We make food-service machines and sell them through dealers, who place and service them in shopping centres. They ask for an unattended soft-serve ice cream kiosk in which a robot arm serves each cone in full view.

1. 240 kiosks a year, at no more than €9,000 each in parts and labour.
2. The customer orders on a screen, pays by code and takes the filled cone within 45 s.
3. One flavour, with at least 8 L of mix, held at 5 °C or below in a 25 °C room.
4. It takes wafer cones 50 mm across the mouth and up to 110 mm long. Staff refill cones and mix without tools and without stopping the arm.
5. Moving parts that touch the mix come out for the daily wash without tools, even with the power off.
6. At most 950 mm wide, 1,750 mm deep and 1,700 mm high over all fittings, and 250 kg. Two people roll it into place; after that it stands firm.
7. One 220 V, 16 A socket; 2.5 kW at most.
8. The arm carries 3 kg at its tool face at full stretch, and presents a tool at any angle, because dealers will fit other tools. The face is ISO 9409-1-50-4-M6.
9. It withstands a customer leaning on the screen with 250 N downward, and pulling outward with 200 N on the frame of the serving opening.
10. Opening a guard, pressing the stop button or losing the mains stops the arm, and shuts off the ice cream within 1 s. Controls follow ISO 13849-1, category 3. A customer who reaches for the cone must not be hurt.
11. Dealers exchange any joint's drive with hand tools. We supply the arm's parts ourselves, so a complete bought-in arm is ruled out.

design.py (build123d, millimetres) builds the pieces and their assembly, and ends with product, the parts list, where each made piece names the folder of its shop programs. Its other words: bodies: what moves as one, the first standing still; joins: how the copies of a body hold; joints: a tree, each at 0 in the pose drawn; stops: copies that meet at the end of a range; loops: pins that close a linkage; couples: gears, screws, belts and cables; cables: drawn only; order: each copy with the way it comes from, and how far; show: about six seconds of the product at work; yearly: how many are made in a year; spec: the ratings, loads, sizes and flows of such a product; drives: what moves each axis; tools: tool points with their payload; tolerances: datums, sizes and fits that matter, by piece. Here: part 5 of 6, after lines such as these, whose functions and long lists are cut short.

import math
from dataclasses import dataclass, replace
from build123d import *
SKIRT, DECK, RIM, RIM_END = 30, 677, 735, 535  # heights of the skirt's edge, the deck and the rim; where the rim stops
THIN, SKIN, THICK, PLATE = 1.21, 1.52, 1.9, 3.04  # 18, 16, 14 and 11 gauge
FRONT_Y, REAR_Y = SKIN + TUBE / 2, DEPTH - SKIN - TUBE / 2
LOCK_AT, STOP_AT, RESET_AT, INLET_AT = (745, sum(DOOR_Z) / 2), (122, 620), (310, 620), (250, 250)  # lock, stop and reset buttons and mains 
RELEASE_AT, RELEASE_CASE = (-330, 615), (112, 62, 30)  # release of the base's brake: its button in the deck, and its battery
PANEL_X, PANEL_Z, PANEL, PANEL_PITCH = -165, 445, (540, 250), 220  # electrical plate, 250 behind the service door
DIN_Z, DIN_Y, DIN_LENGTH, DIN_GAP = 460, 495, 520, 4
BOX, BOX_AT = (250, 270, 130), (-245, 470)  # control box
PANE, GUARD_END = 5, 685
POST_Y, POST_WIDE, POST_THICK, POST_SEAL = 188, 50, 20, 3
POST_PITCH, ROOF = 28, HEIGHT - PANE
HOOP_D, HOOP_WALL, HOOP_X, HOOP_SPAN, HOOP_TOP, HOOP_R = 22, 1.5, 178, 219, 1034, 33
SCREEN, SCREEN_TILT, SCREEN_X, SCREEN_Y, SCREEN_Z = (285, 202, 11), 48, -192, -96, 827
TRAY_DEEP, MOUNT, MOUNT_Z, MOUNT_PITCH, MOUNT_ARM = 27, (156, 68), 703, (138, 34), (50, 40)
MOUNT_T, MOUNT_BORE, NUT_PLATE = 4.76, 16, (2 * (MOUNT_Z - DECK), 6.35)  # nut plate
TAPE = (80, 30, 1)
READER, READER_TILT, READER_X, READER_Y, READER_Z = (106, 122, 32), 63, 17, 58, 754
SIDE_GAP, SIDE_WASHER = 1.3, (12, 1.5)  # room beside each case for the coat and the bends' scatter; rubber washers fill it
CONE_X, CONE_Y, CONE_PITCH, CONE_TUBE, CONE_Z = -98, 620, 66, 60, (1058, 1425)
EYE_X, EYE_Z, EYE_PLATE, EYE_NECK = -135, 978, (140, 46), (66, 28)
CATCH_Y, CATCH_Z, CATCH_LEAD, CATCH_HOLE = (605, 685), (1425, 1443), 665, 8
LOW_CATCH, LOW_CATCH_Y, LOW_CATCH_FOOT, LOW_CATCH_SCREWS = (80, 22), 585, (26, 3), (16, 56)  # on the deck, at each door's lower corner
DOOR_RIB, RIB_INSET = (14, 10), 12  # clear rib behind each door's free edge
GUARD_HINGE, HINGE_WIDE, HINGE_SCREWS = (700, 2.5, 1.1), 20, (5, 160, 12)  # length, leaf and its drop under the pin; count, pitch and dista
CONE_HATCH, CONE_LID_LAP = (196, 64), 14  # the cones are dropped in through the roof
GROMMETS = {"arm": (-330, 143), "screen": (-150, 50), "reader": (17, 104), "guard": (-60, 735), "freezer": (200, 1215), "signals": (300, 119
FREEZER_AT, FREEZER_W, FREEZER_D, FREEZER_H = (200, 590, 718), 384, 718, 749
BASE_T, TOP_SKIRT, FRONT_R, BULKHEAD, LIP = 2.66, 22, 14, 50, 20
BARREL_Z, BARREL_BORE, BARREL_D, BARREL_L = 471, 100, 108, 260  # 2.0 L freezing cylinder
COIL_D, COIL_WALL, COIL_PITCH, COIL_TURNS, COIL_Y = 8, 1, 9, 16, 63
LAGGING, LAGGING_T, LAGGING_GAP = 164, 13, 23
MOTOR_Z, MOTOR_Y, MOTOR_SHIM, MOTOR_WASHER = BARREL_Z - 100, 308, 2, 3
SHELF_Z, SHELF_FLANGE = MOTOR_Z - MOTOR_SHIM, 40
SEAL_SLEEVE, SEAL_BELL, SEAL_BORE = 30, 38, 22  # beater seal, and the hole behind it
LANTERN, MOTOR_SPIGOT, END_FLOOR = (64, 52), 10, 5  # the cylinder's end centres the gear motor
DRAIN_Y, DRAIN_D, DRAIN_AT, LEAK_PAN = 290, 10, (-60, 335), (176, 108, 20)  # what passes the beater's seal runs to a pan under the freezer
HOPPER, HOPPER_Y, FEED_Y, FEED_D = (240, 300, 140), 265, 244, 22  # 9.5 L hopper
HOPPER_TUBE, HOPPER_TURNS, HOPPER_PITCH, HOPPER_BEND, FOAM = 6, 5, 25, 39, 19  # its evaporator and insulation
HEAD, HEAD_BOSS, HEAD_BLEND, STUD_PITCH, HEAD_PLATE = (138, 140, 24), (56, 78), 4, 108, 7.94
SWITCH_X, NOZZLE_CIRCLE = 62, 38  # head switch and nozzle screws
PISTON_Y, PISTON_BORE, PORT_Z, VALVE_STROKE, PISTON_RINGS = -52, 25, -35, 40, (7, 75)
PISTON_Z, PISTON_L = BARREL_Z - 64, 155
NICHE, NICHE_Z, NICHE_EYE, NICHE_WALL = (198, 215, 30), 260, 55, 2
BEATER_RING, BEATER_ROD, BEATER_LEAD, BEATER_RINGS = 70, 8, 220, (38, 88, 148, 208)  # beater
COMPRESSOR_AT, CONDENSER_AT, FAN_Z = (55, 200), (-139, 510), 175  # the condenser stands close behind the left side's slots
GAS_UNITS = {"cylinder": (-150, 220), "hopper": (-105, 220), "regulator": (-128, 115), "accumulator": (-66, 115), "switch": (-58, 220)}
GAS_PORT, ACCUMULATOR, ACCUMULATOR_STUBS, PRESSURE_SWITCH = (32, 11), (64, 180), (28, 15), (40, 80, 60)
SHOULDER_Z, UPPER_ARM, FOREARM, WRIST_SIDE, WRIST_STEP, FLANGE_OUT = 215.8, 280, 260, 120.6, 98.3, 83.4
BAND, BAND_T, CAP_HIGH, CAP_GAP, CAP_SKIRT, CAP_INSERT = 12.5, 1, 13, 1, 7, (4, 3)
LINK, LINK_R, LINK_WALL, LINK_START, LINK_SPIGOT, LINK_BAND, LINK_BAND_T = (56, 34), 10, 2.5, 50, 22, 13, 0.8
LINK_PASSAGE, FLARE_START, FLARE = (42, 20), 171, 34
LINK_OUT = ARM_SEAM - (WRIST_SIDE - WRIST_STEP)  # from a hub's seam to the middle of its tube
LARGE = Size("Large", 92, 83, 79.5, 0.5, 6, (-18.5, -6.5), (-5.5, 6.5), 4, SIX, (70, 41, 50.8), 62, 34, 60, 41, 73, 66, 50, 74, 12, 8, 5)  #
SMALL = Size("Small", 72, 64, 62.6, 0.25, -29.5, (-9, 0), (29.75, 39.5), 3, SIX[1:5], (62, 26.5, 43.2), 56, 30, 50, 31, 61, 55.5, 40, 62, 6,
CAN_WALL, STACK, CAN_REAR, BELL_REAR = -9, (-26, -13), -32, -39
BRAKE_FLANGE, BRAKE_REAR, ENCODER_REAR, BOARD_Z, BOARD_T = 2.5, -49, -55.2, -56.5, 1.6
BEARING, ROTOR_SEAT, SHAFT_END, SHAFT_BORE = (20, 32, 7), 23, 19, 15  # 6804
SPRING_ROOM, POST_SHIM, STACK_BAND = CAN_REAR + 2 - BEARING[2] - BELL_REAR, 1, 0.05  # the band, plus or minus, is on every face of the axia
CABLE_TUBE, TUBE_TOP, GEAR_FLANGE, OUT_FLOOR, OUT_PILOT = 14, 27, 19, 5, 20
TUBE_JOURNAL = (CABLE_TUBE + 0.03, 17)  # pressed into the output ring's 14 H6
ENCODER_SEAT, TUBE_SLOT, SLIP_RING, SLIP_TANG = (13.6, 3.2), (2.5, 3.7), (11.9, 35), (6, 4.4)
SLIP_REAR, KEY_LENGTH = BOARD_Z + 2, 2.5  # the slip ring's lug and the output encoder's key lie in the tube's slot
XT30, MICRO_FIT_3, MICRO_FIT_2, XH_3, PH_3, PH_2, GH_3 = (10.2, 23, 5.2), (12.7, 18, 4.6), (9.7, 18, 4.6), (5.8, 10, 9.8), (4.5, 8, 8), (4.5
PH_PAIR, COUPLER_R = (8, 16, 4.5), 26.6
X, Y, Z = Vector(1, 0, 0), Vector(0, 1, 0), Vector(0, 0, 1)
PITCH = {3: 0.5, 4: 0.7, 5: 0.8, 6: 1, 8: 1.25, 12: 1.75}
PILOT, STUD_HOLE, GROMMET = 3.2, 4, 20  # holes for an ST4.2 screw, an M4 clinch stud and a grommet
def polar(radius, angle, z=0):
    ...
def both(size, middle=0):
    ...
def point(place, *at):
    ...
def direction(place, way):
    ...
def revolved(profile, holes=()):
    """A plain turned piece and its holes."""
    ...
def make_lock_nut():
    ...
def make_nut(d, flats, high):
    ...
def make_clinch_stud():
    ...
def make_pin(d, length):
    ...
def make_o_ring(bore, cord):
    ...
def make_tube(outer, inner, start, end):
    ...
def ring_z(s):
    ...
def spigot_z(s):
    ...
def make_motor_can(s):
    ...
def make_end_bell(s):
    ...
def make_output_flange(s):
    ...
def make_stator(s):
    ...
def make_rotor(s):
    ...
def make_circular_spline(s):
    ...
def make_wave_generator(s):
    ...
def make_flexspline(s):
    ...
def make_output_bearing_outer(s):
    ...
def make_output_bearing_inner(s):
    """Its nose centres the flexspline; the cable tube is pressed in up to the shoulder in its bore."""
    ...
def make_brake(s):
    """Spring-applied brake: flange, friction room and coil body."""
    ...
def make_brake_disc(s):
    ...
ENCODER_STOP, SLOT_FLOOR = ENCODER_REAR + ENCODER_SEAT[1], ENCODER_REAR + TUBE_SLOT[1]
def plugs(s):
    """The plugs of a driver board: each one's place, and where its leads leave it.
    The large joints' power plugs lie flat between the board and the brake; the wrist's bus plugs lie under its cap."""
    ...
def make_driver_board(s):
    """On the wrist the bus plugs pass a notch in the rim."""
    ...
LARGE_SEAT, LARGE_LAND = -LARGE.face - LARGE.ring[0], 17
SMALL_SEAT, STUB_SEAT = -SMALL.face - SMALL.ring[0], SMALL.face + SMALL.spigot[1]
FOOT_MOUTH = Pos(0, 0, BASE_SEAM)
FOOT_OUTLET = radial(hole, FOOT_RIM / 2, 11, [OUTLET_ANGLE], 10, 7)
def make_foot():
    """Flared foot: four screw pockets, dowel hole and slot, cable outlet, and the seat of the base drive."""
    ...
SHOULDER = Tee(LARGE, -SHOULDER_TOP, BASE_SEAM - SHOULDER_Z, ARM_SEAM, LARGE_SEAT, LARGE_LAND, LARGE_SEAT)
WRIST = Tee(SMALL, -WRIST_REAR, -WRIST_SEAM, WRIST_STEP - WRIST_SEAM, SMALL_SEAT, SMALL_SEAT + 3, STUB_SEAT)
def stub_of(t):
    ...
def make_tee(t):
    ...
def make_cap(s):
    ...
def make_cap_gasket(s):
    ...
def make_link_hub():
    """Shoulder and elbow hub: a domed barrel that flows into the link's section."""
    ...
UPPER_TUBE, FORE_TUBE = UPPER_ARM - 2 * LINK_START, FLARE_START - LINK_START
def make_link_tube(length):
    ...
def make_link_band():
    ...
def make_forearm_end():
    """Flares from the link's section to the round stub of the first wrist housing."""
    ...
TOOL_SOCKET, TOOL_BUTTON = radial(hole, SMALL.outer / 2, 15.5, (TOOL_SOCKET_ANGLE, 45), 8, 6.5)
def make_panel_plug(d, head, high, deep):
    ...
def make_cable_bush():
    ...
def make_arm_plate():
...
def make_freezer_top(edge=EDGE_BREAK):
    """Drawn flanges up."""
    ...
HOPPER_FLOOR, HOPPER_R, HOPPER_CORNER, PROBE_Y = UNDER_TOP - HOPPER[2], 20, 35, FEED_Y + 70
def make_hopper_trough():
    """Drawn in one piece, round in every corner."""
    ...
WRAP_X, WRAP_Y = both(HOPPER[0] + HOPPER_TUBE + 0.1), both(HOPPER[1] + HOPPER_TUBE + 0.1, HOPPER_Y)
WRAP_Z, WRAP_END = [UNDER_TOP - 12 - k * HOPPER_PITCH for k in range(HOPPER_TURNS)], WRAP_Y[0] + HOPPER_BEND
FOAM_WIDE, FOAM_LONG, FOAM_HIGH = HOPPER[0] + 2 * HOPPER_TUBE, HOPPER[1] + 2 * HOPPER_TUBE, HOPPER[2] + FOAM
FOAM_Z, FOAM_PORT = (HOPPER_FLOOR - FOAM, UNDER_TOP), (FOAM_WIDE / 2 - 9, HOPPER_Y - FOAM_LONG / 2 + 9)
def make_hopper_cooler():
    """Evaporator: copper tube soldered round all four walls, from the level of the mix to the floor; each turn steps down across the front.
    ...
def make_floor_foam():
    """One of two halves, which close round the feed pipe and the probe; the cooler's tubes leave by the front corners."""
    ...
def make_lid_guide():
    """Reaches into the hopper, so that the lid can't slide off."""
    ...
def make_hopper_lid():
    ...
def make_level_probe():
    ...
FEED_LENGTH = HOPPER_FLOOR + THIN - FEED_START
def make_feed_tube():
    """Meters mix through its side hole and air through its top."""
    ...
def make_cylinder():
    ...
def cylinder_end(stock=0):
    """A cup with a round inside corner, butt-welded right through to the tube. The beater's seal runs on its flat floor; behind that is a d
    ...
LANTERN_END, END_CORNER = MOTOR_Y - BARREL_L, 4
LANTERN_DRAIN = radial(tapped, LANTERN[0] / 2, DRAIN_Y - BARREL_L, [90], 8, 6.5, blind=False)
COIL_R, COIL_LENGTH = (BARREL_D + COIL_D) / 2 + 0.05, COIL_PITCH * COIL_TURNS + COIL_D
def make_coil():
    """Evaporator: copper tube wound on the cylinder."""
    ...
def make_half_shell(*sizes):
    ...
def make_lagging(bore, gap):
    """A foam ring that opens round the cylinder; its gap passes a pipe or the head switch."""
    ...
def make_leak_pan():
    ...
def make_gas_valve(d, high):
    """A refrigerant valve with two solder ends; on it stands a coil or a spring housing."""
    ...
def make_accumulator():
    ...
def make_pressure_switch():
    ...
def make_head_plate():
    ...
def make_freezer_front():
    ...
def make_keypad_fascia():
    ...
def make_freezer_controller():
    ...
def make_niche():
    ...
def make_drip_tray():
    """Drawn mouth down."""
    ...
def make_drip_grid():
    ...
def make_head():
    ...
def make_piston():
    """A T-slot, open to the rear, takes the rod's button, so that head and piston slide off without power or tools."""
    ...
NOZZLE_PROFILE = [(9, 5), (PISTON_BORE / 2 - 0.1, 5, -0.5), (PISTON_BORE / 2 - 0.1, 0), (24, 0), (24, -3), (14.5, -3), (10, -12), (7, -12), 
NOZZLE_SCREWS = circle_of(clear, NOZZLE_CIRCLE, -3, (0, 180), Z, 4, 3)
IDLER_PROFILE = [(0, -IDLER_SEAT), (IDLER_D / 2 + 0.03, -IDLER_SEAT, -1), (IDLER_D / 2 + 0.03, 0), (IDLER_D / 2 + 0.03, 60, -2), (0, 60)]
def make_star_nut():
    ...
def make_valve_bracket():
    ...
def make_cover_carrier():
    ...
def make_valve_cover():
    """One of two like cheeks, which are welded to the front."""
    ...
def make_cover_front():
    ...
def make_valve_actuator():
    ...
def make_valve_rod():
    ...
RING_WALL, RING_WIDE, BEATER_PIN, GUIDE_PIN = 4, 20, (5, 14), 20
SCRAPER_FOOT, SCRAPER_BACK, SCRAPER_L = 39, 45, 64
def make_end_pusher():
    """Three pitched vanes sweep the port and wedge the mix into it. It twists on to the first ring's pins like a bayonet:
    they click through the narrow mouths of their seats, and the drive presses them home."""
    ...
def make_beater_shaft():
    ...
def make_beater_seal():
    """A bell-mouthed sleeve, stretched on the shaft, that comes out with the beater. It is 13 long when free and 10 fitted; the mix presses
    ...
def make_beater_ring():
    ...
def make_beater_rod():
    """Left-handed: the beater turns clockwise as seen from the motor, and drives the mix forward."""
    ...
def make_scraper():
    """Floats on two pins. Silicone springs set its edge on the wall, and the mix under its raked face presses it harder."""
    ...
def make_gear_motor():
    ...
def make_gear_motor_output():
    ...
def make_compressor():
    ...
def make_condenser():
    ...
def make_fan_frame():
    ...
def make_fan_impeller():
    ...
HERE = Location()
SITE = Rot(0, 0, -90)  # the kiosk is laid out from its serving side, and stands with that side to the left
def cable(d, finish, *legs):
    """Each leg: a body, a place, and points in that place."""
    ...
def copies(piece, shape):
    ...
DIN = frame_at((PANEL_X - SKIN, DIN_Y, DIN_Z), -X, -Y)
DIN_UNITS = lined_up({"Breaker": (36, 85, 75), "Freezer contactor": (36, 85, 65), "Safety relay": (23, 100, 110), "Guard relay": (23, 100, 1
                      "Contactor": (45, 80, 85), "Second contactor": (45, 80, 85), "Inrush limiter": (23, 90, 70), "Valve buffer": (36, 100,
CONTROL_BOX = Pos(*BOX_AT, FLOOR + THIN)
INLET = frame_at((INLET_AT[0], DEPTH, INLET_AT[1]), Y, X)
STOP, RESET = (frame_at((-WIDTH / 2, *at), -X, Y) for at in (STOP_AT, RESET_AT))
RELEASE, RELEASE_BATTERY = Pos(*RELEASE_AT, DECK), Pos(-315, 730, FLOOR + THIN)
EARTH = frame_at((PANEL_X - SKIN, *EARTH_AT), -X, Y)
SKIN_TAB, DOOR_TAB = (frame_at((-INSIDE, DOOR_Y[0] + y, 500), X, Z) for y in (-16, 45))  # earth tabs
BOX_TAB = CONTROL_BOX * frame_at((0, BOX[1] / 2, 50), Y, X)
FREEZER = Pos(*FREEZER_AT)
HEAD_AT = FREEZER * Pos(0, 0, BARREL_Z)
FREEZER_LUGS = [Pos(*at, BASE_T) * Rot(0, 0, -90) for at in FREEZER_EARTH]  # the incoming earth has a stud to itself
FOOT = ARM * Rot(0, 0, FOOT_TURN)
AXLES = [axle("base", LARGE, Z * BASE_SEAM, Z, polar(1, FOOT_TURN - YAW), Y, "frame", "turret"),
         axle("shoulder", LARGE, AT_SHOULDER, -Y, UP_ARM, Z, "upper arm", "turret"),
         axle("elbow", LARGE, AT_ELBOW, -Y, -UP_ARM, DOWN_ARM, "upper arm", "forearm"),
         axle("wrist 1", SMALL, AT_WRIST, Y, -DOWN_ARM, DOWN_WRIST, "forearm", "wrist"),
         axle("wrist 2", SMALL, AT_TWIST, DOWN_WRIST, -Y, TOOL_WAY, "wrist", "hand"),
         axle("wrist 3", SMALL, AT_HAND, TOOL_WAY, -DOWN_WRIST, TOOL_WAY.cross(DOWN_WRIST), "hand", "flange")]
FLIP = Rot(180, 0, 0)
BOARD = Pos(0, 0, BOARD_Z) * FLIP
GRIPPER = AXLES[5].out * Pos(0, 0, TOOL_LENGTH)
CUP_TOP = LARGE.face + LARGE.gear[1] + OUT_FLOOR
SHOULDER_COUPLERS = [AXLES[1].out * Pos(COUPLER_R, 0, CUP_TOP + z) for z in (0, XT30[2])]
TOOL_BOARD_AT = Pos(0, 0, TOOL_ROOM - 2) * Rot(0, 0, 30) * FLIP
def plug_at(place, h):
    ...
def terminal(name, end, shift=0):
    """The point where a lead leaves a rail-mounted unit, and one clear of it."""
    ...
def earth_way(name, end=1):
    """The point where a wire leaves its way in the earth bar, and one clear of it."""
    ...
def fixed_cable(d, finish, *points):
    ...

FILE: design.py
def up_through(name, x=0, y=0):
    """From the nearer end of the electrical plate, down through a drip loop and up through a gland in the deck."""
    gland = Vector(GROMMETS[name][0] + x, GROMMETS[name][1] + y, DECK)
    end = Vector(PANEL_X - 50 + 2 * x, DIN_Y + math.copysign(PANEL[0] / 2 + 35, gland.Y - DIN_Y), 555 + 2 * y)
    return [end, ((end.X + gland.X) / 2, end.Y + 0.4 * (gland.Y - end.Y), 450), *(gland + Z * z for z in (-110, -20, 20))]


def tied(start, end):
    """A straight run, tied every 100 or closer."""
    ties = math.ceil((end - start).length / 100)
    return [start + (end - start) * k / ties for k in range(ties + 1)]


def to_deck(unit, name, shift=0, x=0, y=0):
    (start, clear_of), onward = terminal(unit, 1, shift), up_through(name, x, y)
    first = clear_of + Y * math.copysign(20, onward[0].Y - start.Y)
    return [start, *tied(first, onward[0]), *onward[1:]]


def into_box(x, shift, end, high):
    """Points through one of the control box's end holes to the unit behind it."""
    return [point(CONTROL_BOX, x + shift, end * (BOX[1] / 2 + out), z) for out, z in ((60, BOX_CABLES), (6, BOX_CABLES), (-6, BOX_CABLES), (-28, 78), (-45, high))]


def jumper(d, finish, start, end, side, shifts=(0, 0)):
    a, b = terminal(start, side, shifts[0]), terminal(end, side, shifts[1])
    bend = (b[1] - a[1]).normalized() * 20
    over = tied(a[1] + bend, b[1] - bend) if (b[1] - a[1]).length > 100 else [(a[1] + b[1]) / 2 + direction(DIN, Y) * side * 5]
    fixed_cable(d, finish, a[0], *over, b[0])


def wire_cabinet():
    top, low, black, grey = 1, -1, "black rubber", "grey rubber"
    supply, computer = THIN + 50, THIN + 40
    red, yellow, green = "red rubber", "yellow rubber", "green rubber"
    fixed_cable(8, black, point(INLET, 0, 0, -24), point(INLET, 0, 0, -120), (0, 950, 240), (-200, 760, 290), *terminal("Breaker", low)[::-1])
    fixed_cable(3, green, point(INLET, 12, 0, -24), point(INLET, 14, 0, -120), (0, 990, 260), point(EARTH, 45, 65, 4), *earth_way("inlet")[::-1])
    tab = (0, 0, 0.8)
    fixed_cable(3, green, *earth_way("control box"), (-230, 715, 240), point(BOX_TAB, 0, 0, 50), point(BOX_TAB, tab))
    fixed_cable(3, green, *earth_way("cabinet"), *((PANEL_X - 15, y, 300) for y in (665, 460, 300)), (-260, 215, 330), (-370, 205, 430), point(SKIN_TAB, -8, 0, 25), point(SKIN_TAB, tab))
    fixed_cable(3, green, *earth_way("supply", -1), point(EARTH, -30, -38, 20), point(EARTH, -80, 5, 40), *terminal("Supply 24 V", low, -16)[::-1])
    cable(3, green, ("frame", SKIN_TAB, tab, (-20, -6, 22), (-65, -30, 34)), ("service door", DOOR_TAB, (-20, 6, 22), tab))  # slack for the door
    jumper(5, black, "Breaker", "Supply 24 V", top, (-10, -10))
    jumper(6, black, "Breaker", "Freezer contactor", top, (0, 10))
    jumper(3, red, "Supply 24 V", "Safety relay", low, (-10, 0))
    jumper(3, red, "Safety relay", "Freezer contactor", low, (-7, 0))
    jumper(3, red, "Safety relay", "Guard relay", low, (7, 0))
    jumper(3, red, "Guard relay", "Contactor", low, (-8, -14))  # one channel to each coil
    jumper(3, red, "Guard relay", "Second contactor", low, (-4, -14))
    jumper(2, yellow, "Guard relay", "Contactor", top, (3, -16))  # through the mirror contacts and back
    jumper(2, yellow, "Contactor", "Second contactor", top, (-8, 8))
    jumper(2, yellow, "Second contactor", "Guard relay", top, (16, -3))
    jumper(3, yellow, "Freezer contactor", "Safety relay", top, (0, 0))
    jumper(3, red, "Supply 24 V", "Valve buffer", low, (6, 0))
    jumper(3, red, "Valve buffer", "Relay module", top, (0, -22))
    jumper(3, red, "Guard relay", "Relay module", low, (7, -20))
    jumper(3, red, "Supply 24 V", "Router", low, (12, -15))
    jumper(5, red, "Arm breaker", "Contactor", top, (0, 16))
    jumper(5, red, "Contactor", "Second contactor", low, (6, 14))
    jumper(5, red, "Second contactor", "Inrush limiter", top, (-18, -5))
    fixed_cable(6, black, *terminal("Breaker", low, 12), (-200, 700, 280), *into_box(SUPPLY_X, 4, 1, supply))
    fixed_cable(6, red, *terminal("Arm breaker", low), (-215, 670, 290), *into_box(SUPPLY_X, -4, 1, supply))
    fixed_cable(4, red, *terminal("Supply 24 V", low), (-280, 670, 290), *into_box(CONTROLLER_X, -5, 1, computer))
    for name, shift in (("Safety relay", 5.7), ("Guard relay", 2.6)):
        fixed_cable(3, grey, *terminal(name, low, 3.5), (-270 + shift, 690, 290), *into_box(CONTROLLER_X, shift, 1, computer))  # status
        fixed_cable(3, "blue rubber", *terminal(name, top, -9), (-285, 500, 574 + shift), (-290, RESET_AT[0] + 50, 600 + shift), point(RESET, 0, 4 - shift, -90), point(RESET, 0, 4 - shift, -48))
    fixed_cable(4, "blue rubber", *terminal("Router", low, 20), (-260, 255, 280), *into_box(CONTROLLER_X, 5, -1, computer))
    fixed_cable(4, grey, *terminal("Relay module", low), (-280, 265, 295), *into_box(CONTROLLER_X, 0, -1, computer))
    fixed_cable(4, "violet rubber", *terminal("Inrush limiter", low), (-300, 275, 305), *into_box(CONTROLLER_X, -5, -1, computer))  # CAN joins the arm cable
    fixed_cable(4, yellow, *terminal("Safety relay", top, -6), (-270, 500, 590), (-270, 200, 605), point(STOP, 0, 0, -90), point(STOP, 0, 0, -48))
    fixed_cable(3, red, point(RELEASE_BATTERY, 0, 0, RELEASE_CASE[2]), point(RELEASE_BATTERY, 0, 0, 90), (-335, 700, 400), point(RELEASE, -4, 0, -110), point(RELEASE, -4, 0, -48))
    fixed_cable(2, red, *terminal("Inrush limiter", top), (-285, 520, 560), point(RELEASE, 4, 0, -110), point(RELEASE, 4, 0, -48))  # joins the arm cable
    x, y = GROMMETS["screen"]
    fixed_cable(6, black, *to_deck("Router", "screen", 20), (x - 16, y - 4, DECK + 42), (SCREEN_X + 6, 32, MOUNT_Z + 5), (SCREEN_X, 11, MOUNT_Z), (SCREEN_X, -5, MOUNT_Z), (SCREEN_X, -18, MOUNT_Z + 10),
                *(point(SCREEN_FACE, 0, SCREEN_ROOT.Y, TRAY_BACK + z) for z in (-60, 7)))
    fixed_cable(6, black, *to_deck("Router", "reader", -10), (READER_X, 108, DECK + 40), point(READER_FACE, 0, 0, -READER[2] - 17))
    x, y = GROMMETS["guard"]
    behind = GUARD_END + PANE
    fixed_cable(3, black, *to_deck("Relay module", "guard", 0, 3), (x, y - 10, EYE_Z - 40), (EYE_CABLE[0], behind + 12, EYE_CABLE[1]), (EYE_CABLE[0], GUARD_END - 2, EYE_CABLE[1]),
                (EYE_CABLE[0] - 14, GUARD_END - 14, EYE_CABLE[1]), (EYE_X - 3, GUARD_END - 14, EYE_CABLE[1]))
    fixed_cable(3, "white rubber", *to_deck("Guard relay", "guard", 6, -3), (-45, behind + 22, 800), (-30, behind + 14, 1000), (-30, behind + 14, LATCH_Z - 80), (-50, behind + 14, LATCH_Z - 18),
                (-110, behind + 14, LATCH_Z), (CATCH_CABLE + 55, behind + 18, LATCH_Z), (CATCH_CABLE + 15, behind + 20, LATCH_Z), (CATCH_CABLE, behind + 6, LATCH_Z), (CATCH_CABLE, GUARD_END - 6, LATCH_Z),
                (CATCH_CABLE - 13, CATCH_LEAD, LATCH_Z), (4 - CATCH_X, CATCH_LEAD, LATCH_Z))  # left door switch
    for shift, place in zip((9, 0), LOW_CATCHES):  # lower door switches
        under = [point(place, -LOW_CATCH_SCREWS[0], 0, z) for z in (-40, -6)]
        across = [(x, LOW_CATCH_Y + 15, 598) for x in (PANEL_X - 15, PANEL_X + 60) if x < under[0].X]
        fixed_cable(3, "white rubber", *terminal("Guard relay", top, shift), *across, point(place, -60, 0, -75), *under)


def wire_freezer():
    black, grey, white = "black rubber", "grey rubber", "white rubber"

    def lead(d, finish, start, *points):
        """A lead from the cabinet goes on straight up from its gland, through the grommet in the freezer's base."""
        rising = [Vector(start[-1].X, start[-1].Y, FREEZER_AT[2] + z) for z in (0, 40)] if start else []
        cable(d, finish, ("frame", HERE, *start, *rising), ("frame", FREEZER, *points))

    def controller(k, shift=0):
        x, z = WALL_CABLES[k]
        return (x + shift, 82, z - 90), (x, 76, z - 14), (x, BULKHEAD + 4, z), (x, 36, z)

    def port(name, end):
        """A refrigerant valve's solder end, and two points clear of it."""
        x, y = GAS_UNITS[name]
        return [(x, y + end * (GAS_PORT[0] + out), BASE_T + GAS_PORT[1] + up) for out, up in ((0, 0), (14, 6), (22, 40))]

    lead(7, black, to_deck("Freezer contactor", "freezer", -8, 2.5), (150, 560, 200), (160, 300, 380), *controller(0, 10))
    lead(4, grey, to_deck("Relay module", "signals", 20, -3, 3), (135, 540, 220), (140, 330, 470), (90, 170, 556), (42, 105, 572), *((VALVE_CABLE[0], y, VALVE_CABLE[1]) for y in (62, 44, 4, -12)),
         (VALVE_CABLE[0] - 4, -32, VALVE_CABLE[1] + 10), (VALVE_CABLE[0] - 6, -35, PISTON_Z + PISTON_L + VALVE_STROKE + 2))
    incoming, onward = ([point(lug, *at) for at in ((16, 0, 2.5), (40, 0, 8))] for lug in FREEZER_LUGS)
    lead(3, "green rubber", [*earth_way("freezer"), point(EARTH, 75, 45, 14), *up_through("freezer", -4)[1:]], (20, 595, 62), (52, 595, 36), *incoming[::-1])
    lead(3, "green rubber", [], *onward, (160, 550, 70), (168, 420, 220), (170, 220, 380), *controller(8, 16), (EARTH_TAB[0], THIN + 0.8, EARTH_TAB[1]))
    lead(6, black, [], (COMPRESSOR_AT[0] + 85, COMPRESSOR_AT[1], BASE_T + 140), (150, 180, 260), *controller(1, 14))
    lead(6, black, [], (80, MOTOR_Y + 160, BARREL_Z - 10), (110, 380, BARREL_Z), (118, 200, 500), *controller(2, 6))
    lead(4, black, [], (CONDENSER_AT[0] + 60, CONDENSER_AT[1], FAN_Z + BASE_T), (-10, 470, 220), (130, 330, 305), *controller(4))
    lead(3, grey, [], (0, PROBE_Y, HOPPER_FLOOR + THIN - 20), (25, PROBE_Y - 5, 568), (110, 200, 556), *controller(3, 4))
    lead(4, "violet rubber", [*into_box(CONTROLLER_X, -1, 1, THIN + 40)[::-1], *up_through("signals", 3, 3)[1:]], (155, 530, 230), (150, 290, 430), *controller(5))  # RS485
    for k, name in enumerate(("cylinder", "hopper")):
        x, y = GAS_UNITS[name]
        lead(4, black, [], (x, y, BASE_T + 62), (x + 10, y - 10, 130), (-40, 130 - 10 * k, 260), (125, 110 - 10 * k, 305), *controller(6 + k, 16))
    lead(4, grey, to_deck("Safety relay", "signals", 6, -3, -3), (145, 510, 230), (135, 260, 380), *controller(9, 6), (118, 24, 520), (98, 36, BARREL_Z + 6), (SWITCH_X + 10, 42, BARREL_Z), (SWITCH_X, THIN + 30, BARREL_Z))  # head switch, four cores
    lead(3, black, [], (0, 44, NICHE_Z + NICHE_EYE), (14, 45, NICHE_Z + NICHE_EYE + 14), (100, 36, 400), (106, 16, 560), (110, 20, 612))
    y, z = CATCH_LEAD - FREEZER_AT[1], SIDE_HOLE[1]
    lead(3, white, to_deck("Guard relay", "signals", -6, 3, -3), (165, 520, 230), (178, 280, 420), (172, y + 15, z - 70), (HALF - 18, y, z - 6), (HALF - 4, y, z))  # right door switch
    lead(DRAIN_D, white, [], *((0, DRAIN_Y, z) for z in (BARREL_Z - LANTERN[0] / 2 - 18, SHELF_Z + 10, SHELF_Z - 20)), (-30, 320, 250), *((*DRAIN_AT, z) for z in (100, 20, -10)))  # drain hose
    # Refrigerant: compressor, condenser and drier, then two branches, each with its solenoid valve and capillary. The cylinder's coil runs at -22 C.
    # The hopper's valve follows the probe between 2 and 4 C. The regulator keeps its coil at -3 C and the wall just above the mix's freezing point:
    # 0.12 m2 of wall take 58 W from mix at 3 C, against 18 W that come in from a room at 25 C. The chilled mix sinks along the walls and turns the rest over.
    # Both branches return through the accumulator. The pressure switch stops the compressor when the hopper alone is too small a load, or the condenser
    # is blocked; the controller lets it rest three minutes.
    x, y = COMPRESSOR_AT
    drier, tee, tail = (CONDENSER_AT[0] - 25, CONDENSER_AT[1] - 180), Vector(-95, 130, 255), COIL_Y + COIL_LENGTH
    inlet, outlet = (Vector(*GAS_UNITS["accumulator"], BASE_T + ACCUMULATOR[1] + ACCUMULATOR_STUBS[1]) + X * side for side in both(ACCUMULATOR_STUBS[0]))
    suction, discharge, switch = (x - 115, y - 20, 178), (x - 125, y + 40, 190), Vector(*GAS_UNITS["switch"], BASE_T + PRESSURE_SWITCH[2])
    lead(6, "copper", [], (x - 80, y + 20, 150), discharge, (-150, y + 80, 280), (CONDENSER_AT[0] - 25, CONDENSER_AT[1] - 170, 300))
    for name in ("cylinder", "hopper"):
        lead(5, "copper", [], (*drier, BASE_T + 140), ((drier[0] + GAS_UNITS[name][0]) / 2, drier[1] - 28, 175), *port(name, 1)[::-1])
    lead(2, "copper", [], *port("cylinder", -1), (-160, 120, 300), (-125, COIL_Y + 4, BARREL_Z - 15), (-85, COIL_Y - 6, BARREL_Z), (-COIL_R - 6, COIL_Y - 6, BARREL_Z), (-COIL_R, COIL_Y, BARREL_Z))
    lead(COIL_D, "copper", [], (-COIL_R, tail, BARREL_Z), (-COIL_R - 14, tail + 9, BARREL_Z), (-100, tail + 9, BARREL_Z), (-135, tail, 420), (-130, 175, 315), tee, inlet + Z * 20, inlet)
    lead(COIL_D, "copper", [], outlet, (-54, 124, 232), (-58, 152, 245), (-62, 176, 222), suction, (x - 80, y - 20, 150))
    out, front = FOAM_PORT
    lead(2, "copper", [], *port("hopper", -1), (-150, 170, 300), (-140, 185, 520), (-60, 150, 566), (80, 125, 566), (out - 5, front, 573), *((out, front, z) for z in (FOAM_Z[0], HOPPER_FLOOR, WRAP_Z[0] - 20)),
         (out + 4, front + 14, WRAP_Z[0] - 2), (WRAP_X[1], WRAP_END, WRAP_Z[0]))
    lead(HOPPER_TUBE, "copper", [], (WRAP_X[0], WRAP_END, WRAP_Z[-1]), (-out - 4, front + 12, WRAP_Z[-1] - 8), (-out - 1, front + 1, HOPPER_FLOOR - 3), (-out, front, FOAM_Z[0] - 4),
         (-128, 110, 480), (-130, 85, 250), *port("regulator", -1)[::-1])
    lead(HOPPER_TUBE, "copper", [], *port("regulator", 1), (-122, 160, 190), tee)
    for side, tap in ((-1, suction), (1, discharge)):
        lead(2, "copper", [], switch + Y * side * 25, switch + Y * side * 25 + Z * 40, tap)
    lead(5, black, [], switch + X * 10, (-44, 205, 130), (-25, 160, 275), (125, 90, 305), *controller(10, 30))


def wire_arm():
    black = "black rubber"
    faces = [(a.fixed * Pos(0, 0, a.size.face), a.out * Pos(0, 0, a.size.face)) for a in AXLES]
    bus, can = (point(BOARD, plugs(LARGE)[name][1]) for name in ("Large bus plug", "CAN plug"))
    passage = -LINK_OUT - LARGE.face

    def out_of(k, body):
        """From a slip ring, along the cable tube."""
        return body, faces[k][1], (0, 0, SLIP_REAR + SLIP_RING[1]), (0, 0, 0), (0, 0, AXLES[k].size.gear[1] - 4)

    def into_wrist(k, *legs):
        """The sheath ends beside the brake; the cores go through the board's notch to their plugs."""
        body, end = AXLES[k].motor_body, Vector(33, 0, -43)
        cable(4, black, *legs, (body, faces[k][0], (36, 0, -34), end))
        for finish, y in (("red rubber", 1.8), (black, 0)):
            cable(1.8, finish, (body, faces[k][0], end + Y * y / 2, (27, y, -52)),
                  (body, faces[k][0] * BOARD, (26, -y, 4), (24, -10, 11 - y), (17, -14, 9 - y), plugs(SMALL)["Small bus plug"][1] + X * (y - 0.9)))
        cable(1.6, "yellow rubber", (body, faces[k][0], end - Y, (27, -1.8, -52)), (body, faces[k][0] * BOARD, (27, 1, 3), (27, -0.5, 11), (24, 5, 16), plugs(SMALL)["Small CAN plug"][1]))

    outlet, split = FOOT_OUTLET[0], Vector(37, 12, BOARD_Z - 11)
    x, y = GROMMETS["arm"]
    cable(6, black, ("frame", HERE, *to_deck("Inrush limiter", "arm", 5), (x + 22, y, DECK + 50)),
          ("frame", FOOT, outlet.at - outlet.along * 30 + Z * 2, outlet.at - outlet.along * 8, outlet.at + outlet.along * 12, (-15, 16, 20), (15, 10, 26), (33, 12, 40)), ("frame", faces[0][0], split))
    for finish, side in (("red rubber", 1.2), (black, -1.2)):
        cable(2.2, finish, ("frame", faces[0][0], split + Y * side, (38.5, 12 + side, BOARD_Z - 1), (35.5, 7 + side, bus.Z + 1), bus - X * side))
    cable(1.6, "yellow rubber", ("frame", faces[0][0], split, (36.5, 16, BOARD_Z), (34, 14, can.Z + 4), can))
    for k, side, rise, onward, fork in ((0, 1, (0, 0, 52), (-50, 10, 20), (-22, 32, 18)), (1, -1, (0, -2, 56), (-25, -19, 25), (-10, -33, 15))):
        cable(5, black, out_of(k, "turret"), ("turret", faces[k][1], rise), ("turret", SHOULDER_COUPLERS[0], onward, fork))
        cable(4, black, ("turret", SHOULDER_COUPLERS[0], fork, (-2, side * 25, 4), (0, side * XT30[1] / 2, XT30[2] / 2)))
        cable(1.6, "yellow rubber", ("turret", SHOULDER_COUPLERS[0], fork), ("turret", SHOULDER_COUPLERS[1], (-2, side * 22, 4), (0, side * PH_PAIR[1] / 2, PH_PAIR[2] / 2)))
    spare = [X * UPPER_ARM / 2 + polar(18, 90 - 90 * k, passage + 6 - 3 * k) for k in range(5)]  # a turn of 110 mm, so that either cartridge is plugged outside its hub
    neck, fork = (80, 9, passage), (46, 9, passage - 4)
    cable(5, black, ("upper arm", faces[1][0], fork, neck, *spare), ("upper arm", faces[2][0], neck, fork))
    for k in (1, 2):
        cable(4, black, ("upper arm", faces[k][0], fork, (36.5, 6.5, bus.Z + 1), bus))
        cable(1.6, "yellow rubber", ("upper arm", faces[k][0], fork, (34, 10, can.Z + 4), can))
    top, along = CUP_TOP - LARGE.face + 3, LINK_OUT - LARGE.face
    fork, join = Vector(-14, 0, top + 1), Vector(48, 0, along + 2)
    cable(4, black, out_of(2, "forearm"), ("forearm", faces[2][1], (-4, 0, top - 2.5), fork))
    for d, finish, side, size in ((3, black, 1, XT30), (1.6, "yellow rubber", -1, PH_PAIR)):
        cable(d, finish, ("forearm", faces[2][1], fork, (-25, side * 4, top), (-30, side * 14, top), (-24, side * 24, top), (-size[1] / 2, side * COUPLER_R, top)))
        cable(d, finish, ("forearm", faces[2][1], (size[1] / 2, side * COUPLER_R, top), (24, side * 23, top), (35, side * 10, top - 4), join))
    spare = [X * (LINK_START + FORE_TUBE / 2) + polar(18, 90 - 90 * k, along + 5 - 2.5 * k) for k in range(5)]  # a turn of 110 mm; the forearm goes on by 62
    into_wrist(3, ("forearm", faces[2][1], join, (78, 9, along + 4), *spare, (145, 7, along - 3), (FLARE_START, 0, along)), ("forearm", faces[3][0], (60, 0, -24)))
    for k, body in ((3, "wrist"), (4, "hand")):
        into_wrist(k + 1, out_of(k, body), (body, faces[k + 1][0], (42, 0, -26)))
    tool = AXLES[5].out
    cable(3, black, out_of(5, "flange"), ("flange", tool * TOOL_BOARD_AT, (0, 1.5, 9), (0, 7, BOARD_T)))
    socket, gland = plug_at(tool, TOOL_SOCKET), plug_at(GRIPPER, GRIP_OUTLET)
    for side, finish in ((1, "red rubber"), (-1, black)):
        cable(1.4, finish, ("flange", socket, (side, 0, -7), (side, 0.5, -11)), ("flange", tool * TOOL_BOARD_AT, (side - 10, 15, BOARD_T + 5)))
    for side, finish in ((-2, "yellow rubber"), (0, black), (2, "red rubber")):  # the teach button's contact, common return and lamp
        cable(1, finish, ("flange", plug_at(tool, TOOL_BUTTON), (side, 0, -8), (side, 0, -10.5)), ("flange", tool * TOOL_BOARD_AT, (19, 7.5 + side, BOARD_T + 5)))
    cable(4.5, black, ("flange", socket, (0, 0, 9), (0, 0, 22)), ("flange", GRIPPER, polar(68, 236, 6)), ("flange", gland, (0, 0, 26), (0, 0, 9), (0, 0, -8)))


wire_cabinet()
wire_freezer()
wire_arm()


def reach(seconds, *angles, **others):
    return {"move": {**{a.name: angle for a, angle in zip(AXLES, angles)}, **{name.replace("_", " "): value for name, value in others.items()}}, "seconds": seconds}


SHOW = [reach(0.8, -5, -23, 40, 55, -33, 0),  # up to the middle cone
        reach(0.5, grip=-9),
        reach(0.3, -5, -17, 30, 39, -33, 0),  # pull it through the retainer
        reach(0.3, -5, -6, 23, 20, -33, 0),  # 130 down, clear of the next cone's tip
        reach(0.4, -25, -21, 6, 20, -40, 0),  # level, out from under the tubes
        reach(0.6, -41, -11, 55, 58, -43, 0),  # under the spout
        reach(0.7, -41, -9, 50, 51, -43, 12, draw_valve=VALVE_STROKE, beater=-720, fan=1440),  # swirl while it fills
        reach(0.7, -41, -7, 45, 44, -43, -12, draw_valve=0, beater=-1440, fan=2880),
        reach(0.5, -49, -2, 39, 34, -1, 0),
        reach(0.9, -67, 5, 34, 21, 53, 0),  # out through the hoop
        reach(0.5, grip=-3)]


def threads(holes):
    return [{"male": False, "d": h.tap, "pitch": PITCH[h.tap], "from": h.at, "to": h.at + h.along * h.thread} for h in holes if h.tap]


def stem(d, start, end, pitch=None, male=True):
    return {"male": male, "d": d, "pitch": pitch or PITCH[d], "from": [0, 0, start], "to": [0, 0, end]}


def made(folder, material, finish, threads=None, **more):
    return {"folder": folder, "material": material, "finish": finish, **({"threads": threads} if threads else {}), **more}


def bought(name, finish=None, material=None, grams=None, threads=None, **more):
    return {"bought": name, **{key: value for key, value in dict(finish=finish, material=material, grams=grams, threads=threads).items() if value}, **more}


def seated(face, *fits, place=HERE):
    """A piece that seats on a face at (radius, height); each fit is a diameter, a height and its band. The first is datum B; a fourth number holds a fit true to it."""
    def at(radius, z):
        return point(place, polar(radius, 105, z))

    features = [{"at": at(d / 2, z), "size": band, "ra": 0.8, **({"position": true[0]} if true else {})} for d, z, band, *true in fits]
    return {"general": "ISO 2768-mK", "datums": [at(*face), features[0]["at"]], "features": features}


def stacked(*faces, place=HERE):
    """Faces of an axial stack, each at a radius and a height."""
    return [{"at": point(place, polar(radius, 105, z)), "place": STACK_BAND} for radius, z in faces]


def housed(s, depth, place=HERE):
    seat = seated((s.bore / 2 + 2, -s.gap), (s.bore, 2 - depth, "H7"), place=place)
    seat["features"] += stacked(((s.bore + s.land) / 4, -depth), place=place)
    return seat


TOLERANCES = {"Rotor shaft": seated((11, CAN_WALL), (20.008, -5, "js6"), (20.008, CAN_REAR - 2, "js6", 0.025), (SHAFT_END, 5, "h6", 0.025), (ROTOR_SEAT - 0.04, -20, "js7"), (SHAFT_END, -45, "h7")),
              "Cable tube": seated((CABLE_TUBE / 2 - 0.6, TUBE_TOP), (TUBE_JOURNAL[0], TUBE_TOP - TUBE_JOURNAL[1] / 2, "js6"), (ENCODER_SEAT[0], ENCODER_REAR + 2, [0, 0.018], 0.02)),  # tight in any H7 hub
              "Foot": housed(LARGE, LARGE_SEAT, FOOT_MOUTH), "Link hub": housed(LARGE, LARGE_SEAT), "Tool flange": housed(SMALL, STUB_SEAT, FLIP),
              "Cylinder": seated((BARREL_D / 2 - 1, BARREL_L), (BARREL_BORE, BARREL_L / 2, "H9")),
              "Cylinder end": seated((LANTERN[0] / 2 - 2, LANTERN_END), (LANTERN[1], LANTERN_END - 5, "H8"), (SEAL_BORE, END_FLOOR + 6, "H11"))}

for name, tee in (("Shoulder housing", SHOULDER), ("Wrist housing", WRIST)):
    TOLERANCES[name] = housed(tee.size, tee.seat)
    TOLERANCES[name]["features"] += housed(tee.size, tee.stub_seat, stub_of(tee))["features"] + stacked((tee.size.bore / 2 + 2, -tee.size.gap), place=stub_of(tee))
for size in (LARGE, SMALL):
    TOLERANCES[size.name + " motor can"] = seated((size.gear_circle / 2 - 3, 0), (BEARING[1], -5, "H7"), (size.gear_circle - 8.02, 0.6, "js6", 0.025),
                                                  (size.stator + 0.04, -20, "JS7", 0.02), (size.bore - 0.04, ring_z(size), "js7", 0.04))
    TOLERANCES[size.name + " end bell"] = seated((size.can / 2 - 1, CAN_REAR), (BEARING[1], CAN_REAR - 2, "H7"), (size.stator, CAN_REAR + 1, "js7", 0.02))
    TOLERANCES[size.name + " output flange"] = seated((OUT_PILOT / 2 + 1.5, size.gear[1]), (OUT_PILOT, size.gear[1] + 2, "H7"), (size.bore - 0.04, spigot_z(size), "js7", 0.04))
    # With the reducer's +-0.1, these keep the wrist's running gap between 0.15 and 0.85.
    TOLERANCES[size.name + " motor can"]["features"] += stacked((15.2, CAN_WALL + BEARING[2]), (size.can / 2 - 1, CAN_REAR), (size.bore / 2 - 0.8, size.ring[0]))
    TOLERANCES[size.name + " end bell"]["features"] += stacked((size.can / 2 - 1, BELL_REAR))
    TOLERANCES[size.name + " output flange"]["features"] += stacked((size.bore / 2 - 1.5, size.spigot[1]))
TOLERANCES["Rotor shaft"]["features"] += stacked((10.6, CAN_REAR + 2))
TOLERANCES["Cable tube"]["features"] += stacked((CABLE_TUBE / 2 - 0.1, ENCODER_STOP))

MIX_FLOW = {"of": "ice cream mix", "bar": 0.3, "in": point(SITE * FREEZER, 0, FEED_Y, HOPPER_FLOOR - 10), "out": point(SITE * HEAD_AT, 0, PISTON_Y, -HEAD[1] / 2 - 8),
            "open": {"draw valve": VALVE_STROKE}, "shut": {"draw valve": 0}, "bore": 8}
LOADS = [{"on": "Touchscreen-1", "newtons": 250, "way": [0, 0, -1]},  # a customer leans on it
         {"on": "Hoop-1", "newtons": 200, "way": point(SITE, -Y), "at": point(SITE, HOOP_X, FRONT_Y, HOOP_TOP)},
         {"joint": "beater", "newton_metres": 24}]

if __name__ == "__main__":
    assembly = Compound(children=[
        *copies("Side rail", make_rail("Side rail")),  # Side rail
        *copies("Post rail", make_rail("Post rail")),  # Post rail
        *copies("Cross rail", make_rail("Cross rail")),  # Cross rail
        *copies("Freezer rail", make_rail("Freezer rail")),  # Freezer rail
        *copies("Front rail", make_rail("Front rail")),  # Front rail
        *copies("Hoop rail", make_rail("Hoop rail")),  # Hoop rail
        *copies("Nose rail", make_rail("Nose rail")),  # Nose rail
        *copies("Arm bearer", make_rail("Arm bearer")),  # Arm bearer
        *copies("Leg", make_rail("Leg")),  # Leg
        *copies("Upright", make_upright()),  # Upright
        *copies("Caster plate", make_caster_plate()),  # Caster plate
        *copies("Caster", make_caster()),  # Caster
        *copies("Floor pan", make_floor_pan()),  # Floor pan
        *copies("Electrical plate", make_electrical_plate()),  # Electrical plate
        *copies("Deck", make_deck()),  # Deck
        *copies("Front skin", make_front_skin()),  # Front skin
        *copies("Rear skin", make_rear_skin()),  # Rear skin
        *copies("Rear hatch", make_rear_hatch()),  # Rear hatch
        *copies("Right skin", make_right_skin()),  # Right skin
        *copies("Left skin", make_left_skin()),  # Left skin
        *copies("Service door", make_service_door()),  # Service door
        *copies("Door hinge", make_hinge_leaf(False, 420)),  # Door hinge
        *copies("Door hinge leaf", make_hinge_leaf(True, 420)),  # Door hinge leaf
        *copies("Lock body", make_lock_body()),  # Lock body
        *copies("Lock plug", make_lock_plug()),  # Lock plug
        *copies("Lock nut", make_nut(19, 22, 4)),  # Lock nut
        *copies("Lock tongue", make_lock_tongue()),  # Lock tongue
        *copies("Lock washer", make_tube(12, 4.3, 0, 1)),  # Lock washer
        *copies("Deck gland", make_gland()),  # Deck gland
        *copies("Gland nut", make_nut(GROMMET, 24, 5)),  # Gland nut
        *copies("Box grommet", make_grommet(THIN, bore=16)),  # Box grommet
        *copies("Mount bush", make_mount_bush()),  # Mount bush
        *copies("Tray grommet", make_grommet(PLATE)),  # Tray grommet
        *copies("Front grommet", make_grommet(THIN, FRONT_GROMMET, 5)),  # Front grommet
        *copies("Blanking plug", make_grommet(THIN, CATCH_HOLE, 0)),  # Blanking plug
        *copies("Base grommet", make_grommet(BASE_T)),  # Base grommet
        *copies("Bulkhead grommet", make_grommet(THICK, WALL_GROMMET, 8)),  # Bulkhead grommet
        *copies("Shelf grommet", make_grommet(THICK)),  # Shelf grommet
        *copies("Clinch stud", make_clinch_stud()),  # Clinch stud
        *copies("Stud nut", make_lock_nut()),  # Stud nut
        *copies("Earth tab", make_slab(20, 8, 0.8, 1)),  # Earth tab
        *copies("Top-hat rail", make_din_rail()),  # Top-hat rail
        *copies("Breaker", make_din_unit(*DIN_UNITS["Breaker"][1:])),  # Breaker
        *copies("Contactor", make_din_unit(*DIN_UNITS["Contactor"][1:])),  # Contactor
        *copies("Second contactor", make_din_unit(*DIN_UNITS["Second contactor"][1:])),  # Second contactor
        *copies("Inrush limiter", make_din_unit(*DIN_UNITS["Inrush limiter"][1:])),  # Inrush limiter
        *copies("Valve buffer", make_din_unit(*DIN_UNITS["Valve buffer"][1:])),  # Valve buffer
        *copies("Safety relay", make_din_unit(*DIN_UNITS["Safety relay"][1:])),  # Safety relay
        *copies("Arm breaker", make_din_unit(*DIN_UNITS["Arm breaker"][1:])),  # Arm breaker
        *copies("Guard relay", make_din_unit(*DIN_UNITS["Guard relay"][1:])),  # Guard relay
        *copies("Freezer contactor", make_din_unit(*DIN_UNITS["Freezer contactor"][1:])),  # Freezer contactor
        *copies("Supply 24 V", make_din_unit(*DIN_UNITS["Supply 24 V"][1:])),  # Supply 24 V
        *copies("Relay module", make_din_unit(*DIN_UNITS["Relay module"][1:])),  # Relay module
        *copies("Router", make_din_unit(*DIN_UNITS["Router"][1:])),  # Router
        *copies("Earth lug", make_earth_lug()),  # Earth lug
        *copies("Earth bar", make_earth_bar()),  # Earth bar
        *copies("Box base", make_box_base()),  # Box base
        *copies("Box cover", make_box_cover()),  # Box cover
        *copies("Supply 48 V", make_box_unit(115, 50)),  # Supply 48 V
        *copies("Motion controller", make_box_unit(96, 40)),  # Motion controller
        *copies("Mains inlet", make_mains_inlet()),  # Mains inlet
        *copies("Stop button", make_stop_button()),  # Stop button
        *copies("Reset button", make_reset_button()),  # Reset button
        *copies("Release button", make_reset_button()),  # Release button
        *copies("Release battery", make_slab(*RELEASE_CASE, 3)),  # Release battery
        *copies("Stop button nut", make_nut(22, 27, 5)),  # Stop button nut
        *copies("Guard front", make_guard_front()),  # Guard front
        *copies("Guard roof", make_guard_roof()),  # Guard roof
        *copies("Rear pane", make_rear_pane()),  # Rear pane
        *copies("Guard door", make_guard_door()),  # Guard door
        *copies("Door rib", make_slab(DOOR_RIB[0], RIB_LENGTH, DOOR_RIB[1])),  # Door rib
        *copies("Guard post", make_guard_post(1)),  # Guard post
        *copies("Left guard post", make_guard_post(-1)),  # Left guard post
        *copies("Guard tape", make_slab(*TAPE)),  # Guard tape
        *copies("Post seal", make_slab(POST_THICK - 2, ROOF - DECK, POST_SEAL)),  # Post seal
        *copies("Rib seal", make_slab(*RIB_SEAL, POST_SEAL)),  # Rib seal
        *copies("Pane sill", make_sill()),  # Pane sill
        *copies("Guard hinge", make_hinge_leaf(False, *GUARD_HINGE, HINGE_HOLES)),  # Guard hinge
        *copies("Guard hinge leaf", make_hinge_leaf(True, *GUARD_HINGE)),  # Guard hinge leaf
        *copies("Door catch", make_door_catch()),  # Door catch
        *copies("Lower catch", make_low_catch()),  # Lower catch
        *copies("Door striker", make_slab(60, 14, 1, 2)),  # Door striker
        *copies("Catch bracket", make_catch_bracket()),  # Catch bracket
        *copies("Door knob", make_knob(30, 22)),  # Door knob
        *copies("Hoop", make_hoop()),  # Hoop
        *copies("Hoop plug", make_hoop_plug()),  # Hoop plug
        *copies("Screen plate", make_mount_plate(MOUNT_SCREWS, MOUNT[1], MOUNT_T)),  # Screen plate
        *copies("Screen nut plate", make_mount_plate(MOUNT_THREADS, *NUT_PLATE)),  # Screen nut plate
        *copies("Screen arm", make_screen_arm()),  # Screen arm
        *copies("Screen tray", make_screen_tray()),  # Screen tray
        *copies("Touchscreen", make_touchscreen()),  # Touchscreen
        *copies("Screen glass", make_slab(*PICTURE, 1.2)),  # Screen glass
        *copies("Code reader", make_code_reader()),  # Code reader
        *copies("Reader bezel", make_reader_bezel()),  # Reader bezel
        *copies("Reader window", make_slab(66, READER[1] - 18, 1.6, 3)),  # Reader window
        *copies("Reader stand", make_reader_stand()),  # Reader stand
        *copies("Side washer", make_tube(SIDE_WASHER[0], 4.3, 0, SIDE_WASHER[1])),  # Side washer
        *copies("Cone shelf", make_cone_shelf(False)),  # Cone shelf
        *copies("Cone guide", make_cone_shelf(True)),  # Cone guide
        *copies("Cone retainer", make_cone_retainer()),  # Cone retainer
        *copies("Cone clamp", make_cone_clamp()),  # Cone clamp
        *copies("Cone tube", make_tube(CONE_TUBE, CONE_TUBE - 4, 0, CONE_LENGTH)),  # Cone tube
        *copies("Cone lid", make_cone_lid(CONE_LID_LAP, PANE)),  # Cone lid
        *copies("Cone lid guide", make_cone_lid(-1, CLAMP_T)),  # Cone lid guide
        *copies("Photocell plate", make_eye_plate()),  # Photocell plate
        *copies("Cone photocell", make_cone_photocell()),  # Cone photocell
        *copies("Freezer base", make_freezer_base()),  # Freezer base
        *copies("Bulkhead", make_bulkhead()),  # Bulkhead
        *copies("Rear wall", make_rear_wall()),  # Rear wall
        *copies("Motor shelf", make_motor_shelf()),  # Motor shelf
        *copies("Freezer side", make_freezer_side()),  # Freezer side
        *copies("Freezer top", make_freezer_top()),  # Freezer top
        *copies("Hopper trough", make_hopper_trough()),  # Hopper trough
        *copies("Hopper lid", make_hopper_lid()),  # Hopper lid
        *copies("Lid guide", make_lid_guide()),  # Lid guide
        *copies("Lid knob", make_knob(40, 22)),  # Lid knob
        *copies("Cylinder", make_cylinder()),  # Cylinder
        *copies("Drip grid", make_drip_grid()),  # Drip grid
        *copies("Valve bracket", make_valve_bracket()),  # Valve bracket
        *copies("Beater shaft", make_beater_shaft()),  # Beater shaft
        *copies("Beater rod", make_beater_rod()),  # Beater rod
        *copies("Freezer foot", make_freezer_foot()),  # Freezer foot
        *copies("Head plate", make_head_plate()),  # Head plate
        *copies("Cylinder end", revolved(cylinder_end(), LANTERN_DRAIN)),  # Cylinder end
        *copies("Evaporator coil", make_coil()),  # Evaporator coil
        *copies("Feed pipe", make_tube(FEED_D, FEED_D - 4, 0, FEED_LENGTH)),  # Feed pipe
        *copies("Feed tube", make_feed_tube()),  # Feed tube
        *copies("Insulating shell", make_half_shell(LAGGING, 2 * COIL_R + COIL_D, 0, COIL_LENGTH)),  # Insulating shell
        *copies("Cylinder foam", make_lagging(BARREL_D, LAGGING_GAP)),  # Cylinder foam
        *copies("Lantern foam", make_lagging(LANTERN[0], 2)),  # Lantern foam
        *copies("Pipe foam", make_half_shell(FEED_D + 18, FEED_D, BARREL_Z + LAGGING / 2, FOAM_Z[0])),  # Pipe foam
        *copies("Floor foam", make_floor_foam()),  # Floor foam
        *copies("Side foam", make_slab(FOAM_LONG, FOAM_HIGH, FOAM)),  # Side foam
        *copies("End foam", make_slab(FOAM_WIDE + 2 * FOAM, FOAM_HIGH, FOAM)),  # End foam
        *copies("Hopper cooler", make_hopper_cooler()),  # Hopper cooler
        *copies("Level probe", make_level_probe()),  # Level probe
        *copies("Gear motor", make_gear_motor()),  # Gear motor
        *copies("Gear motor output", make_gear_motor_output()),  # Gear motor output
        *copies("Motor shim", make_tube(24, 6.6, 0, MOTOR_SHIM)),  # Motor shim
        *copies("Motor washer", make_tube(17, 6.4, 0, MOTOR_WASHER)),  # Motor washer
        *copies("Drain nipple", revolved([(2.8, 5), (4, 5), (4, 0), (6, 0), (6, -4), (4, -4), (4, -18), (2.8, -18)])),  # Drain nipple
        *copies("Leak pan", make_leak_pan()),  # Leak pan
        *copies("Compressor", make_compressor()),  # Compressor
        *copies("Condenser", make_condenser()),  # Condenser
        *copies("Filter drier", revolved([(0, 0), (3, 0), (10, 12), (10, 88), (3, 100), (0, 100)])),  # Filter drier
        *copies("Solenoid valve", make_gas_valve(34, 62)),  # Solenoid valve
        *copies("Pressure regulator", make_gas_valve(28, 130)),  # Pressure regulator
        *copies("Accumulator", make_accumulator()),  # Accumulator
        *copies("Pressure switch", make_pressure_switch()),  # Pressure switch
        *copies("Fan frame", make_fan_frame()),  # Fan frame
        *copies("Fan impeller", make_fan_impeller()),  # Fan impeller
        *copies("Freezer front", make_freezer_front()),  # Freezer front
        *copies("Valve cover", make_valve_cover()),  # Valve cover
        *copies("Cover front", make_cover_front()),  # Cover front
        *copies("Cover carrier", make_cover_carrier()),  # Cover carrier
        *copies("Niche", make_niche()),  # Niche
        *copies("Keypad fascia", make_keypad_fascia()),  # Keypad fascia
        *copies("Drip tray", make_drip_tray()),  # Drip tray
        *copies("Freezer controller", make_freezer_controller()),  # Freezer controller
        *copies("Spout photocell", make_panel_plug(18, 30, 3, 12)),  # Spout photocell
        *copies("Beater ring", make_beater_ring()),  # Beater ring
        *copies("Beater pin", make_pin(*BEATER_PIN)),  # Beater pin
        *copies("Guide pin", make_pin(BEATER_PIN[0], GUIDE_PIN)),  # Guide pin
        *copies("Scraper", make_scraper()),  # Scraper
        *copies("Scraper cushion", make_tube(9, BEATER_PIN[0], -0.3, SCRAPER_FOOT - BEATER_RING / 2 + 0.3)),  # Scraper cushion
        *copies("End pusher", make_end_pusher()),  # End pusher
        *copies("Beater seal", make_beater_seal()),  # Beater seal
        *copies("Head", make_head()),  # Head
        *copies("Piston", make_piston()),  # Piston
        *copies("Nozzle", revolved(NOZZLE_PROFILE, NOZZLE_SCREWS)),  # Nozzle
        *copies("Idler", revolved(IDLER_PROFILE)),  # Idler
        *copies("Head O-ring", make_o_ring(95, 3)),  # Head O-ring
        *copies("Piston O-ring", make_o_ring(20.5, 2.5)),  # Piston O-ring
        *copies("Head stud", make_tube(8, 0, -60, 0)),  # Head stud
        *copies("Star nut", make_star_nut()),  # Star nut
        *copies("Valve actuator", make_valve_actuator()),  # Valve actuator
        *copies("Valve rod", make_valve_rod()),  # Valve rod
        *copies("Head switch", make_tube(8, 0, 0, 30)),  # Head switch
        *copies("Head magnet", make_tube(6, 0, -12, 0)),  # Head magnet
        *copies("Arm plate", make_arm_plate()),  # Arm plate
        *copies("Foot dowel", make_pin(5, 10)),  # Foot dowel
        *copies("Foot", make_foot()),  # Foot
        *copies("Cable bush", make_cable_bush()),  # Cable bush
        *copies("Shoulder housing", make_tee(SHOULDER)),  # Shoulder housing
        *copies("Wrist housing", make_tee(WRIST)),  # Wrist housing
        *copies("Link hub", make_link_hub()),  # Link hub
        *copies("Shoulder cap", make_cap(LARGE)),  # Shoulder cap
        *copies("Wrist cap", make_cap(SMALL)),  # Wrist cap
        *copies("Cap insert", make_tube(CAP_INSERT[0], 3, 0, CAP_INSERT[1])),  # Cap insert
        *copies("Shoulder gasket", make_cap_gasket(LARGE)),  # Shoulder gasket
        *copies("Wrist gasket", make_cap_gasket(SMALL)),  # Wrist gasket
        *copies("Upper arm tube", make_link_tube(UPPER_TUBE)),  # Upper arm tube
        *copies("Forearm tube", make_link_tube(FORE_TUBE)),  # Forearm tube
        *copies("Forearm end", make_forearm_end()),  # Forearm end
        *copies("Joint band", make_tube(LARGE.outer, LARGE.outer - 2 * BAND_T, 0, BAND)),  # Joint band
        *copies("Link band", make_link_band()),  # Link band
        *copies("Large motor can", make_motor_can(LARGE)),  # Large motor can
        *copies("Large end bell", make_end_bell(LARGE)),  # Large end bell
        *copies("Large output flange", make_output_flange(LARGE)),  # Large output flange
        *copies("Large circular spline", make_circular_spline(LARGE)),  # Large circular spline
        *copies("Large output bearing", make_output_bearing_outer(LARGE)),  # Large output bearing
        *copies("Large wave generator", make_wave_generator(LARGE)),  # Large wave generator
        *copies("Large flexspline", make_flexspline(LARGE)),  # Large flexspline
        *copies("Large output ring", make_output_bearing_inner(LARGE)),  # Large output ring
        *copies("Large stator", make_stator(LARGE)),  # Large stator
        *copies("Large rotor", make_rotor(LARGE)),  # Large rotor
        *copies("Large brake", make_brake(LARGE)),  # Large brake
        *copies("Large brake disc", make_brake_disc(LARGE)),  # Large brake disc
        *copies("Large driver board", make_driver_board(LARGE)),  # Large driver board
        *copies("Small motor can", make_motor_can(SMALL)),  # Small motor can
        *copies("Small end bell", make_end_bell(SMALL)),  # Small end bell
        *copies("Small output flange", make_output_flange(SMALL)),  # Small output flange
        *copies("Small circular spline", make_circular_spline(SMALL)),  # Small circular spline
        *copies("Small output bearing", make_output_bearing_outer(SMALL)),  # Small output bearing
        *copies("Small wave generator", make_wave_generator(SMALL)),  # Small wave generator
        *copies("Small flexspline", make_flexspline(SMALL)),  # Small flexspline
        *copies("Small output ring", make_output_bearing_inner(SMALL)),  # Small output ring
